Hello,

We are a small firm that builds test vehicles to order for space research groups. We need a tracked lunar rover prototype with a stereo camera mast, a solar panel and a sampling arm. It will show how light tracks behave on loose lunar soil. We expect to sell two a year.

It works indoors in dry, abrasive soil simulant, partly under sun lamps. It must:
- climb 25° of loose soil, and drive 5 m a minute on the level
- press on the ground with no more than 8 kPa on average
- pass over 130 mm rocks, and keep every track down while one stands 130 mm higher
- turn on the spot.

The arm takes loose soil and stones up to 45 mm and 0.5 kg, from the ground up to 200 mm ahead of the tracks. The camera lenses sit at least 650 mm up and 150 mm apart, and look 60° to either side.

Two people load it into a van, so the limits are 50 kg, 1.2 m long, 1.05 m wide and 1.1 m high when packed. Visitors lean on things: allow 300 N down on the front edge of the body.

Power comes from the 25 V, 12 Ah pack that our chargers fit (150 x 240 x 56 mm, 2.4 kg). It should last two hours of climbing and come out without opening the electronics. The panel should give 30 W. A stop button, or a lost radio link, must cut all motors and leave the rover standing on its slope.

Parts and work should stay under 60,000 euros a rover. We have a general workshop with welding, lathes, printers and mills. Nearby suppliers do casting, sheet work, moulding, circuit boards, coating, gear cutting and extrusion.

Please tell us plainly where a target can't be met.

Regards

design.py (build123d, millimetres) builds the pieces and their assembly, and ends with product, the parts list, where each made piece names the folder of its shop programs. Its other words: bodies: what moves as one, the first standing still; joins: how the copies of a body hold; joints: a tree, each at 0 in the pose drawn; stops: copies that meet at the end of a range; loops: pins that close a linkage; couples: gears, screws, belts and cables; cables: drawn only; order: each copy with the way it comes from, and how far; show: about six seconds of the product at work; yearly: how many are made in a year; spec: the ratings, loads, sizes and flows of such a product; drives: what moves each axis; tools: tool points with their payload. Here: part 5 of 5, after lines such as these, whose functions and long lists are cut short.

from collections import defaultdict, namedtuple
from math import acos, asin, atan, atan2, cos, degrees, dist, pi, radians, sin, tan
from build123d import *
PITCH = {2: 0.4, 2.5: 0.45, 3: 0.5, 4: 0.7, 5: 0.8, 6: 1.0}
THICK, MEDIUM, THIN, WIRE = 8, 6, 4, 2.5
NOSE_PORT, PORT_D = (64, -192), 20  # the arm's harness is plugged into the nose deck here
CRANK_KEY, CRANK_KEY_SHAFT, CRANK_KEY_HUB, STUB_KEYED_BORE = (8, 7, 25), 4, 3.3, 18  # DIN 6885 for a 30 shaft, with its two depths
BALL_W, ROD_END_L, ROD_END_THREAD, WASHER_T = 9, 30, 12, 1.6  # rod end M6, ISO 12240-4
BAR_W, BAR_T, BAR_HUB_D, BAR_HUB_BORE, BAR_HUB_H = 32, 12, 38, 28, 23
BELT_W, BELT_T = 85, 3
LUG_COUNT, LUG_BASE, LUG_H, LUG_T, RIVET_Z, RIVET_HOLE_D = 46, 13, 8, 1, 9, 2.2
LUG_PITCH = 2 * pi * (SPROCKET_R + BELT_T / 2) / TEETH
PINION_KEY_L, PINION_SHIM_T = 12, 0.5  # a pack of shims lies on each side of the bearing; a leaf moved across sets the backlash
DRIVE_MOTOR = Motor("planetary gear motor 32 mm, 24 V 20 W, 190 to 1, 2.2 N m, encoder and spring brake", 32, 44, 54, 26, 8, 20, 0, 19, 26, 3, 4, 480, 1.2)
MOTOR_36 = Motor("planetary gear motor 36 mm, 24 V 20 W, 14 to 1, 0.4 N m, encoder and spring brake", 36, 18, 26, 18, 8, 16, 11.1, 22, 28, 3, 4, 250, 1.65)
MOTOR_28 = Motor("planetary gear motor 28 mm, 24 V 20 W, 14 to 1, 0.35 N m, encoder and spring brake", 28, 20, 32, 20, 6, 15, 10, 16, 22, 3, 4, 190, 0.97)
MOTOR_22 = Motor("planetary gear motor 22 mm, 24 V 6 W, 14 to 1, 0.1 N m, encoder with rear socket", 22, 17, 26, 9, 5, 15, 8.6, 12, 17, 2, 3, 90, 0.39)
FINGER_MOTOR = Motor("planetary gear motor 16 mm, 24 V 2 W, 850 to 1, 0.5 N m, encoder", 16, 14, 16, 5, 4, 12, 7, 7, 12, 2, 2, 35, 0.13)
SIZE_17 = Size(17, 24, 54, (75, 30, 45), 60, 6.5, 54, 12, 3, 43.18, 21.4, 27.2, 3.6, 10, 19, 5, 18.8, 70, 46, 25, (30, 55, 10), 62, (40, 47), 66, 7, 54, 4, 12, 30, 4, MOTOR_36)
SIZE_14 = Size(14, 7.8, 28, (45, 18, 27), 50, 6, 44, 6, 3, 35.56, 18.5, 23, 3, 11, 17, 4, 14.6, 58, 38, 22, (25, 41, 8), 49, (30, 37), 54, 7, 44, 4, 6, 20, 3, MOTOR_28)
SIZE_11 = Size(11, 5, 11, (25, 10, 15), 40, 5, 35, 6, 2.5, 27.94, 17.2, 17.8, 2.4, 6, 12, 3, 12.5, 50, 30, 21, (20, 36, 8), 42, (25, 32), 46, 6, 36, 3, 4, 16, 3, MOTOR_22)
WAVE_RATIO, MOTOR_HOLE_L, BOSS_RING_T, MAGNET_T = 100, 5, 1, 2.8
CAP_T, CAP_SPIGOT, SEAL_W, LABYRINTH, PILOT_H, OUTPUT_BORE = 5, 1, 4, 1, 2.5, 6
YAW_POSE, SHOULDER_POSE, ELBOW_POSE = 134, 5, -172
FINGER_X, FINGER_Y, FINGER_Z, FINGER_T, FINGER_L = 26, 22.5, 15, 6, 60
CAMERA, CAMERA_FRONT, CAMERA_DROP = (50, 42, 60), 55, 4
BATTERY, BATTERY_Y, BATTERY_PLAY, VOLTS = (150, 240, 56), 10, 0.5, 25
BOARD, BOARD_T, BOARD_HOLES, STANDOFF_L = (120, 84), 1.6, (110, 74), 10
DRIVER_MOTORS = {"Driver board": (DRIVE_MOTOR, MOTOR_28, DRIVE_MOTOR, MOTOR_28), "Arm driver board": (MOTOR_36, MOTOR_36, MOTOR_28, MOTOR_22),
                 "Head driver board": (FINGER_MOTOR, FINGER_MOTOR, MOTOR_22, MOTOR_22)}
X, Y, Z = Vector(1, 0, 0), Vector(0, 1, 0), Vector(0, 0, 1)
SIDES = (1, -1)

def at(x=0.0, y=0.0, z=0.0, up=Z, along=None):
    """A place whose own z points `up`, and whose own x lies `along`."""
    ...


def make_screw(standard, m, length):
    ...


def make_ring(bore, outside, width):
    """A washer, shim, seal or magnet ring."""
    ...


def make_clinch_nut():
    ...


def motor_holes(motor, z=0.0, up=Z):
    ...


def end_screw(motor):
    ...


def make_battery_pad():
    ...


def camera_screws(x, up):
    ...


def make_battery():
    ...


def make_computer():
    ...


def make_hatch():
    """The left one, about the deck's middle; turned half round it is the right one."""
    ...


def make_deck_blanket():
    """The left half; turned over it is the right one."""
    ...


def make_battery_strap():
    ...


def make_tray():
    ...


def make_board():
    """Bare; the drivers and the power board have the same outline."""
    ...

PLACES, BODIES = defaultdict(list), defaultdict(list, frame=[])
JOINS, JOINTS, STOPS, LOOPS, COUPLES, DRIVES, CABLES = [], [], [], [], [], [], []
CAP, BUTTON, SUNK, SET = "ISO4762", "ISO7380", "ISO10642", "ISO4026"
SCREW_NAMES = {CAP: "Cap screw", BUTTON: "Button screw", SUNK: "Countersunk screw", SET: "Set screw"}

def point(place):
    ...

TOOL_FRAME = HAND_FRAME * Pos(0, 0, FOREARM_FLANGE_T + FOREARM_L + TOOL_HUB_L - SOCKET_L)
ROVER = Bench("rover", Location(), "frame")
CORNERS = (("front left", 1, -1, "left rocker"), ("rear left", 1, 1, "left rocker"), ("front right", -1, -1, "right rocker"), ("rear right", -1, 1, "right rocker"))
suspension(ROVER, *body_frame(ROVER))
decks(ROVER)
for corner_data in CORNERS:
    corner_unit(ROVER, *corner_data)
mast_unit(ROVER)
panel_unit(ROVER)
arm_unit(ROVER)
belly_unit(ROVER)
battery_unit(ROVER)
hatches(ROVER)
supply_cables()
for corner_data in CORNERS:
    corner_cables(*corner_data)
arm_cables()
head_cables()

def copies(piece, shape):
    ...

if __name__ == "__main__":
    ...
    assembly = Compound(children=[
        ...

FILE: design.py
        *copies("Battery pad", make_battery_pad()),  # Battery pad
        *copies("Battery", make_battery()),  # Battery
        *copies("Battery strap", make_battery_strap()),  # Battery strap
        *copies("Clinch nut M4", make_clinch_nut()),  # Clinch nut M4
        *copies("Tray", make_tray()),  # Tray
        *copies("Standoff M3x10", make_ring(3, 4.2, STANDOFF_L)),  # Standoff M3x10
        *copies("Driver board", make_board()),  # Driver board
        *copies("Arm driver board", make_board()),  # Arm driver board
        *copies("Head driver board", make_board()),  # Head driver board
        *copies("Power board", make_board()),  # Power board
        *copies("Computer", make_computer()),  # Computer
        *copies("Hatch", make_hatch()),  # Hatch
        *copies("Deck blanket", make_deck_blanket()),  # Deck blanket
        *copies("Button screw M3x6", make_screw(BUTTON, 3, 6)),  # Button screw M3x6
        *copies("Button screw M3x8", make_screw(BUTTON, 3, 8)),  # Button screw M3x8
        *copies("Button screw M3x10", make_screw(BUTTON, 3, 10)),  # Button screw M3x10
        *copies("Button screw M3x12", make_screw(BUTTON, 3, 12)),  # Button screw M3x12
        *copies("Button screw M4x8", make_screw(BUTTON, 4, 8)),  # Button screw M4x8
        *copies("Button screw M4x10", make_screw(BUTTON, 4, 10)),  # Button screw M4x10
        *copies("Button screw M4x12", make_screw(BUTTON, 4, 12)),  # Button screw M4x12
        *copies("Button screw M6x12", make_screw(BUTTON, 6, 12)),  # Button screw M6x12
        *copies("Cap screw M2x6", make_screw(CAP, 2, 6)),  # Cap screw M2x6
        *copies("Cap screw M2x8", make_screw(CAP, 2, 8)),  # Cap screw M2x8
        *copies("Cap screw M2.5x20", make_screw(CAP, 2.5, 20)),  # Cap screw M2.5x20
        *copies("Cap screw M3x6", make_screw(CAP, 3, 6)),  # Cap screw M3x6
        *copies("Cap screw M3x8", make_screw(CAP, 3, 8)),  # Cap screw M3x8
        *copies("Cap screw M3x10", make_screw(CAP, 3, 10)),  # Cap screw M3x10
        *copies("Cap screw M3x12", make_screw(CAP, 3, 12)),  # Cap screw M3x12
        *copies("Cap screw M3x14", make_screw(CAP, 3, 14)),  # Cap screw M3x14
        *copies("Cap screw M3x20", make_screw(CAP, 3, 20)),  # Cap screw M3x20
        *copies("Cap screw M4x8", make_screw(CAP, 4, 8)),  # Cap screw M4x8
        *copies("Cap screw M4x10", make_screw(CAP, 4, 10)),  # Cap screw M4x10
        *copies("Cap screw M4x12", make_screw(CAP, 4, 12)),  # Cap screw M4x12
        *copies("Cap screw M4x16", make_screw(CAP, 4, 16)),  # Cap screw M4x16
        *copies("Cap screw M4x20", make_screw(CAP, 4, 20)),  # Cap screw M4x20
        *copies("Cap screw M4x30", make_screw(CAP, 4, 30)),  # Cap screw M4x30
        *copies("Cap screw M4x35", make_screw(CAP, 4, 35)),  # Cap screw M4x35
        *copies("Cap screw M4x40", make_screw(CAP, 4, 40)),  # Cap screw M4x40
        *copies("Cap screw M5x10", make_screw(CAP, 5, 10)),  # Cap screw M5x10
        *copies("Cap screw M5x12", make_screw(CAP, 5, 12)),  # Cap screw M5x12
        *copies("Cap screw M5x16", make_screw(CAP, 5, 16)),  # Cap screw M5x16
        *copies("Cap screw M5x20", make_screw(CAP, 5, 20)),  # Cap screw M5x20
        *copies("Cap screw M5x25", make_screw(CAP, 5, 25)),  # Cap screw M5x25
        *copies("Cap screw M6x20", make_screw(CAP, 6, 20)),  # Cap screw M6x20
        *copies("Cap screw M6x35", make_screw(CAP, 6, 35)),  # Cap screw M6x35
        *copies("Countersunk screw M3x10", make_screw(SUNK, 3, 10)),  # Countersunk screw M3x10
        *copies("Countersunk screw M3x12", make_screw(SUNK, 3, 12)),  # Countersunk screw M3x12
        *copies("Countersunk screw M4x8", make_screw(SUNK, 4, 8)),  # Countersunk screw M4x8
        *copies("Countersunk screw M4x12", make_screw(SUNK, 4, 12)),  # Countersunk screw M4x12
        *copies("Set screw M3x4", make_screw(SET, 3, 4)),  # Set screw M3x4
        *copies("Set screw M3x6", make_screw(SET, 3, 6)),  # Set screw M3x6
        *copies("Set screw M5x6", make_screw(SET, 5, 6)),  # Set screw M5x6
    ])


# ================================================================ product
ALUMINIUM, STRONG, SHEET, STAINLESS, STAINLESS_SHEET = "aluminium 6061-T6", "aluminium 7075-T6", "aluminium 5052-H32", "stainless steel 303", "stainless steel 304"
BRIGHT, BLACK, GOLD, ORANGE, FOIL = "aluminium", "#141416 paint", "gold", "#d98a1c paint", "gold"


def made(names, material, finish):
    return {name: {"folder": name.lower().replace(" ", "_"), "material": material, "finish": finish} for name in names}


def bought(name, material, finish, grams, threads=(), **more):
    return {"bought": name, "material": material, "finish": finish, "grams": grams, **({"threads": list(threads)} if threads else {}), **more}


def thread(place, m, depth, male=False, pitch=None):
    return {"male": male, "d": m, "pitch": pitch or PITCH[m], "from": point(place), "to": point(place * Pos(0, 0, -depth))}


def motor_pieces(kind, motor, can="black paint"):
    end = [] if motor in (DRIVE_MOTOR, FINGER_MOTOR) else [thread(at(z=-motor.reach, up=-Z), end_screw(motor), 9)]
    return {f"{kind} gearhead": bought(motor.name, "steel", "brass" if motor is FINGER_MOTOR else can, round(0.4 * motor.grams), [thread(hole, motor.screw, MOTOR_HOLE_L) for hole in motor_holes(motor, up=-Z)]),
            f"{kind} can": bought(motor.name, "steel", can, round(0.42 * motor.grams)),
            f"{kind} encoder": bought(motor.name, "plastic", "black plastic", round(0.15 * motor.grams)),
            f"{kind} shaft": bought(motor.name, "steel C45", "steel", round(0.0056 * motor.shaft ** 2 * (motor.reach + 6), 1), end)}


def sensor_pieces(ring, reader, outside, bore, material, grams):
    sensor = f"absolute magnetic angle sensor {bore - 2} mm, 5 V, output 0 to 3.3 V"
    return {ring: bought(f"magnet ring for {sensor}", material, "dark grey", grams),
            reader: bought(f"reader M4 for {sensor}", "stainless steel", "black plastic", 2, [thread(Location(), 4, (outside - bore) / 2, True)])}


def joint_pieces(size):
    no, (bore, outside, width) = size.no, size.bearing
    reducer, bearing = f"strain wave reducer, cup component set {no}, 100 to 1, {size.rated} N m, boss for 6 x M{size.boss_m}", f"crossed roller bearing {bore} x {outside} x {width}"
    ring_grams = 0.0055 * (outside ** 2 - bore ** 2) * width
    return {**made([f"Housing {no}", f"Bearing cap {no}", f"Clamp disc {no}"], ALUMINIUM, BRIGHT), **made([f"Output shaft {no}"], STRONG, BRIGHT),
            **made([f"Boss ring {no}"], STAINLESS_SHEET, "stainless steel"),
            f"Circular spline {no}": bought(reducer, "cast iron", "grey steel", size.grams[0]),
            f"Flexspline {no}": bought(reducer, "alloy steel", "bright steel", size.grams[1]),
            f"Wave generator {no}": bought(reducer, "bearing steel", "bright steel", size.grams[2]),
            f"Crossed roller bearing {no} outer ring": bought(bearing, "bearing steel", "ground steel", round(0.6 * ring_grams)),
            f"Crossed roller bearing {no} inner ring": bought(bearing, "bearing steel", "ground steel", round(0.4 * ring_grams)),
            f"Lip seal {no}": bought(f"rotary shaft seal {size.seal[0]} x {size.seal[1]} x {SEAL_W}", "rubber NBR", "black rubber", 3),
            **sensor_pieces(f"Magnet ring {no}", f"Angle reader {no}", size.housing_d, size.cup_bore, "bonded ferrite", 3)}


BELT_GRAMS = round(LUG_COUNT * LUG_PITCH * BELT_W * 0.003)  # 3 kg a square metre
CAMERA_NAME = "machine vision camera with 8 mm lens, USB, 5 V 2 W"
CONNECTOR_NAME = "circular connector, keyed, 40 pins, 60 V 2 A a pin: panel socket M20 and angled plug"
PIECES = {
    **made(["Front wall", "Rear wall", "Bulkhead", "Left side plate", "Right side plate", "Spine", "Arm seat", "Deck", "Hatch", "Nose deck", "Skid plate"], ALUMINIUM, BRIGHT),
    **made(["Belly"], SHEET, GOLD), **made(["Tray", "Battery strap", "End stop", "Camera hood"], SHEET, BRIGHT),
    **made(["Top blanket", "Deck blanket", "Rear blanket", "Flank blanket"], "PET", FOIL),
    **made(["Rocker"], "aluminium 6063-T6", ORANGE), **made(["Stub axle", "Yaw head"], STRONG, BRIGHT), **made(["Belt guide"], STAINLESS_SHEET, "stainless steel"),
    **made(["Rocker hub", "Pivot housing", "Pivot sleeve", "Crank", "Differencing bar", "Steering mount", "Nut bar", "Leg plate", "Hanger"], ALUMINIUM, BRIGHT),
    **made(["Side frame", "Beam", "Tension block", "Frame spacer", "Clip bar", "Idler hub", "Idler disc", "Sprocket", "Gear case", "Case cover", "Motor flange", "Case spacer"], ALUMINIUM, BRIGHT),
    **made(["Roller axle", "Tension axle", "Sprocket shaft", "Pivot pin", "Bar post"], STAINLESS, "stainless steel"), **made(["Road roller"], "acetal (POM)", "#3c3f42 plastic"), **made(["Lug"], SHEET, GOLD),
    **made(["Pedestal", "Column cap", "Shoulder bracket", "Upper arm", "Elbow bracket", "Wrist mount", "Forearm flange", "Forearm tube", "Tool hub", "Palm"], ALUMINIUM, BRIGHT),
    **made(["Finger"], ALUMINIUM, GOLD), **made(["Cable collar"], "acetal (POM)", "black plastic"),
    **made(["Mast foot", "Mast tube", "Mast top", "Pan mount", "Pan plate", "Tilt upright", "Tilt mount", "Post foot", "Post socket", "Post tube", "Lower hinge plate", "Upper hinge plate"], ALUMINIUM, BLACK),
    **made(["Clamp block", "Clamp cap", "Lower leaf", "Upper leaf"], ALUMINIUM, BLACK), **made(["Camera bar"], SHEET, GOLD), **made([*DRIVER_MOTORS, "Power board"], "FR4", "green"),
    "Pan housing": {"folder": "housing_11", "material": ALUMINIUM, "finish": "black anodised"},
    **joint_pieces(SIZE_17), **joint_pieces(SIZE_14), **joint_pieces(SIZE_11), **sensor_pieces("Bar magnet", "Bar reader", BAR_HUB_D, BAR_HUB_BORE, "steel and bonded ferrite", 6),
    **motor_pieces("Drive motor", DRIVE_MOTOR), **motor_pieces("Motor 36", MOTOR_36), **motor_pieces("Motor 28", MOTOR_28), **motor_pieces("Motor 22", MOTOR_22),
    **motor_pieces("Steering motor", MOTOR_28, "bright steel"), **motor_pieces("Finger motor", FINGER_MOTOR, "bright steel"),
    "Mesh belt": bought(f"stainless wire mesh belt, {BELT_W} wide, 20 pitch, open length of {LUG_COUNT} pitches and a lap", "stainless steel 304", "#6b6a62 steel", BELT_GRAMS),
    "Bevel wheel": bought("straight bevel gear, module 1.25, 32 teeth, case-hardened 58 HRC, bore 12 with keyway", "steel 16MnCr5", "blackened steel", 45),
    "Bevel pinion": bought("straight bevel gear, module 1.25, 16 teeth, case-hardened 58 HRC, bore 8 with keyway, hub 15 k5 with circlip groove", "steel 16MnCr5", "blackened steel", 24),
    "Pinion shim": bought("shim rings DIN 988 15 x 21, a pack of 0.1, 0.1 and 0.3", "steel", "steel", 0.7),
    "Pivot bush": bought("flanged plain bush 12 x 14 x 9, flange 20, plastic", "acetal", "dark grey plastic", 1),
    "Bar bush": bought("plain bush 16 x 18 x 10, steel-backed, with PTFE liner", "steel, bronze and PTFE", "dark grey", 4),
    "Rod end": bought("female rod end M6, right-hand, bore 6, 6.8 kN", "zinc steel", "zinc steel", 19.6, [thread(at(z=-ROD_END_L, up=-Z), 6, ROD_END_THREAD)]),
    "Rod end ball": bought("female rod end M6, right-hand, bore 6, 6.8 kN", "bearing steel", "chrome", 5.4),
    "Camera": bought(CAMERA_NAME, "aluminium", BLACK, 150, [thread(hole, 3, 7) for side in SIDES for hole in camera_screws(side * CAMERA[0] / 2, side * X)]),
    "Lens": bought(CAMERA_NAME, "aluminium and glass", "#26262a paint", 60), "Camera plug": bought(CAMERA_NAME, "plastic", "#c8641e plastic", 6),
    "Solar module": bought("laminated solar module 470 x 265, 15 V 18 W", "silicon on glass epoxy", "#0e2c44 plastic", 300),
    "Battery": bought("lithium-ion battery 25 V 12 Ah, 20 A, with protection, thermistor and charge controller", "cells in a plastic case", "blue plastic", 2400),
    "Computer": bought("single-board computer with CAN, inertial unit and 2.4 GHz radio with coax socket, 5 V 10 W", "FR4", "green", 180),
    "Junction box": bought("moulded junction box with keyed sockets, 24 V 5 A", "PA6", "black plastic", 35),
    "Splitter": bought("moulded harness splitter, two through sockets and four taps, keyed, 30 V 2 A a pin", "PA6", "black plastic", 20),
    "Arm socket": bought(CONNECTOR_NAME, "aluminium and plastic", "black anodised", 25, [thread(Location(), PORT_D, 12, True, 1.5)]), "Arm plug": bought(CONNECTOR_NAME, "aluminium and plastic", "nickel", 35),
    "Antenna": bought("angled whip antenna 2.4 GHz, 3 dBi, panel stud M16, with coax lead", "brass and TPE", "black plastic", 35, [thread(Location(), 16, 13, True, 1)]),
    "Jaw facing": bought("self-adhesive rubber pad 25 x 45 x 2, 50 Shore A", "rubber NBR", "black rubber", 2.7),
    "Lip facing": bought("self-adhesive rubber pad 11 x 45 x 2, 50 Shore A", "rubber NBR", "black rubber", 1.2),
    "Leg bush": bought("split push-in cable bush for a 15 mm hole, bore 8", "rubber EPDM", "black rubber", 2.2),
    "Foot bush": bought("split push-in cable bush for a 16 mm hole, bore 9", "rubber EPDM", "black rubber", 2.4), "Top bush": bought("split push-in cable bush for a 21 mm hole, bore 12", "rubber EPDM", "black rubber", 4),
    "Mast bush": bought("split push-in cable bush for a 20 mm hole, bore 16", "rubber EPDM", "black rubber", 2),
    "Mast grommet": bought("split rubber grommet for a 20 mm hole, 20 x 15, 2 mm panel", "rubber EPDM", "black rubber", 1.5),
    "Column grommet": bought("split rubber grommet for a 15 mm hole, 15 x 5, 4 mm panel", "rubber EPDM", "black rubber", 2),
    "Arm grommet": bought("split rubber grommet for an 18 mm hole, 18 x 14, 3 mm panel", "rubber EPDM", "black rubber", 1.4),
    **{f"P-clip {d}": bought(f"nylon P-clip {d} mm, 10 wide, M4, black", "PA6", "black plastic", grams, flexible=True) for d, grams in ((THIN, 0.5), (MEDIUM, 0.6), (THICK, 0.75))},
    "Harness clip": bought("nylon P-clip 8 mm, 10 wide, M4, natural", "PA6", "white plastic", 0.75, flexible=True),
    "Battery pad": bought("self-adhesive foam tape 24 x 5, 140 long", "foam", "black foam", 2.2),
    "Spacer ring": bought("bearing spacer ring 8.1 x 10 x 2", "stainless steel", "stainless steel", 0.4), "Long spacer ring": bought("bearing spacer ring 8.1 x 10 x 6", "stainless steel", "stainless steel", 1.3),
    "Disc spring": bought("disc spring DIN 2093 A, 12.5 x 6.2 x 0.7, 660 N", "spring steel 51CrV4", "phosphated, dark grey", 0.5, flexible=True),
    "Harness grommet": bought("split cable grommet 20 mm for two cables of 8 mm", "rubber EPDM", "black rubber", 3),
    "Rivet nut M3": bought("blind rivet nut M3, flat head, sheet 0.5-2, steel", "zinc steel", "zinc steel", 0.9, [thread(at(z=-4.5), 3, 3.7)]),
    "Panel nut M20": bought("panel nut M20 x 1.5", "PA6", "black plastic", 1.2, [thread(at(z=5), 20, 5, pitch=1.5)]),
    "Stop button": bought("emergency stop button 22 mm, 30 mm head, twist release, 2 NC, 24 V 3 A", "PA6", "red plastic", 40, [thread(Location(), 22, 13, True, 1.5)]),
    "Main switch": bought("latching push switch 16 mm, 30 V 5 A", "stainless steel", "stainless steel", 20, [thread(Location(), 16, 13, True, 1)]),
    "Start button": bought("momentary push button 16 mm, 1 NO, 30 V 2 A", "stainless steel", "stainless steel", 16, [thread(Location(), 16, 13, True, 1)]),
    "Charging socket": bought("circular panel socket 16 mm with cap, 2 pins, 125 V 7 A", "zinc alloy", "nickel", 15, [thread(Location(), 16, 13, True, 1)]),
    "Panel nut M22": bought("panel nut M22 x 1.5", "PA6", "grey plastic", 2, [thread(at(z=6), 22, 6, pitch=1.5)]), "Panel nut M16": bought("panel nut M16 x 1", "brass", "nickel", 2, [thread(at(z=3), 16, 3, pitch=1)]),
    "Large washer M4": bought("large washer ISO7093 M4, 12 x 1", "stainless steel", "stainless steel", 0.8), "Large washer M6": bought("large washer ISO7093 M6, 18 x 1.6", "stainless steel", "stainless steel", 2.8),
    "Thick washer M6": bought("thick washer DIN7349 M6, 17 x 3", "zinc steel", "zinc steel", 4.6),
    "Friction washer": bought("fibre washer 6.2 x 26 x 2.5", "vulcanised fibre", "dark red", 1.6), "Shim ring": bought("shim ring 30 x 33.5 x 1", "steel", "steel", 1.3),
    "Circlip 30": bought("shaft circlip DIN 471 30 x 1.5", "spring steel", "blackened steel", 3.3, flexible=True),
    "Circlip 15": bought("shaft circlip DIN 471 15 x 1", "spring steel", "blackened steel", 0.7, flexible=True),
    **{f"Key {w}x{h}x{length}": bought(f"parallel key DIN6885 A {w} x {h} x {length}", "steel C45", "steel", round(0.0075 * w * h * length, 1)) for w, h, length in ((2, 2, PINION_KEY_L), (3, 3, 8), (4, 4, 10), CRANK_KEY)},
    **{f"Bearing {no} {ring} ring": {"bought": f"BEARING {no}"} for no in (688, 6001, 6902) for ring in ("inner", "outer")},
    **{f"Bearing 16101 {ring} ring": bought("deep groove ball bearing 16101, 12 x 30 x 8, sealed, 2.4 kN static", "bearing steel", "ground steel", grams) for ring, grams in (("inner", 7), ("outer", 19))},
    **{f"Bearing 6806 {ring} ring": bought("thin section bearing 30 x 42 x 7, radial, 2.9 kN", "bearing steel", "ground steel", grams) for ring, grams in (("inner", 9), ("outer", 17))},
    **{name: {"bought": standard} for name, standard in {
        "Washer M3": "ISO7089 M3", "Washer M4": "ISO7089 M4", "Washer M6": "ISO7089 M6", "Nut M2": "ISO4032 M2", "Thin nut M6": "ISO4035 M6", "Lock nut M4": "ISO10511 M4", "Lock nut M5": "ISO7040 M5", "Lock nut M6": "ISO7040 M6",
        "Clinch nut M4": "CLINCH M4", "Standoff M3x10": "STANDOFF M3x10", "Link rod": "ROD M6x54", "Rivet": "RIVET 2x5",
        "Dowel 4x18": "ISO2338 4x18", "Dowel 6x20": "ISO2338 6x20", "Dowel 12x24": "ISO2338 12x24"}.items()},
    **{name: {"bought": f"{standard} {name.split()[-1]}"} for standard, kind in SCREW_NAMES.items() for name in PLACES if name.startswith(kind)},
}


def driving(angle):
    return {corner + " sprocket": angle for corner, *_ in CORNERS}


def steering(angle):
    """Front and rear crawlers turn opposite ways."""
    return {corner + " steering": -end * angle for corner, _, end, _ in CORNERS}


product = {
    "name": "Four-crawler lunar rover prototype",
    "yearly": 2,
    "pieces": PIECES,
    "bodies": dict(BODIES),
    "joins": JOINS,
    "joints": JOINTS,
    "stops": STOPS,
    "loops": LOOPS,
    "couples": COUPLES,
    "drives": DRIVES,
    "tools": [{"on": "Palm-1", "at": point(TOOL_FRAME * Pos(0, 0, FINGER_Z + FINGER_L / 2)), "payload_kg": 0.5}],

    # Rails, all from the battery (25 V 20 A) by the power board:
    #   drives and brakes, 25 V 17.7 A with every axis at its limit: a 20 A fuse, two 30 A relays in series, and a fuse for each driver (7.5 A; driver 4, 2 A);
    #   logic, 25 V 1 A, which stays on in a stop: a 3 A fuse and the main switch. It gives 5 V 3 A for computer and cameras, and on each driver 5 V 1 A
    #     for encoders and angle sensors and 3.3 V for its controller. A 6 mm bus lead, 0.5 mm2 a core, takes both rails and CAN to each driver.
    # The charging socket and the two solar modules, which lie in series (30 V 1.2 A), feed the battery's charge controller. The antenna's coax goes to the computer.
    # Stop: the relays' coils lie between the two contacts of the stop button, behind a latch and a watchdog. The button, a lost radio link, or a computer that
    #   hangs, boots or is unplugged opens both relays, and the brakes close. Only the start button sets the latch again; the drivers are then precharged, and
    #   the computer tests the relays for a welded contact before it closes them by a high-side switch. The drivers read the drives' rail and clear their commands when it falls.
    # Each driver has four channels, each with a bridge that limits and reports its motor's current, a brake output (0.3 A, fused), an encoder input and an
    # angle input. The limits give each joint its peak torque: drive 1.2 A, steering and elbow 0.97, yaw and shoulder 1.65, wrist, pan and tilt 0.39, finger 0.13.
    #   Drivers 1 (left) and 2 (right), 5.5 A each: drive and steering of two corners, by an 8 mm harness through the stub axle to each junction box, and from
    #     there by a lead each to the steering motor, its angle reader and, through a bush and two clips, the drive motor. Driver 1 also reads the differencing bar's angle.
    #   Driver 3, 5.6 A: yaw, shoulder, elbow and wrist. Driver 4, 1 A: both fingers, pan and tilt. Three leads join the arm's six axes in the nose deck's socket.
    #     From its plug go the yaw motor's lead, the yaw reader's, and an 8 mm harness to the upper arm's splitter, whose taps are the motors and readers
    #     of shoulder and elbow; a 6 mm harness goes on to the elbow's splitter, whose taps are the wrist's motor and reader and the two finger motors.
    #   The motors and readers of pan and tilt have a lead each up the mast. The cameras' USB leads go to the computer. Cores to motors are 0.25 mm2 (4 A).
    "cables": CABLES,
    "order": ROVER.steps,
    "show": [
        {"move": {**driving(240), "pan": -55, "tilt": 20}, "seconds": 1.2},
        {"move": {**steering(35), **driving(480), "pan": 55, "shoulder": 75}, "seconds": 1.2},
        {"move": {**steering(0), "arm yaw": 180 - YAW_POSE, "shoulder": 150, "elbow": 120, "pan": 0, "tilt": -45}, "seconds": 1.4},
        {"move": {"elbow": 257, "shoulder": 180, "wrist": 60, "first finger": -56, "second finger": -56}, "seconds": 1.2},
        {"move": {"first finger": 0, "second finger": 0}, "seconds": 0.5},
        {"move": {"shoulder": 140, "elbow": 250, "wrist": 0, "tilt": -20}, "seconds": 1}],
    "spec": {"grams": 40000, "volts": VOLTS},
}
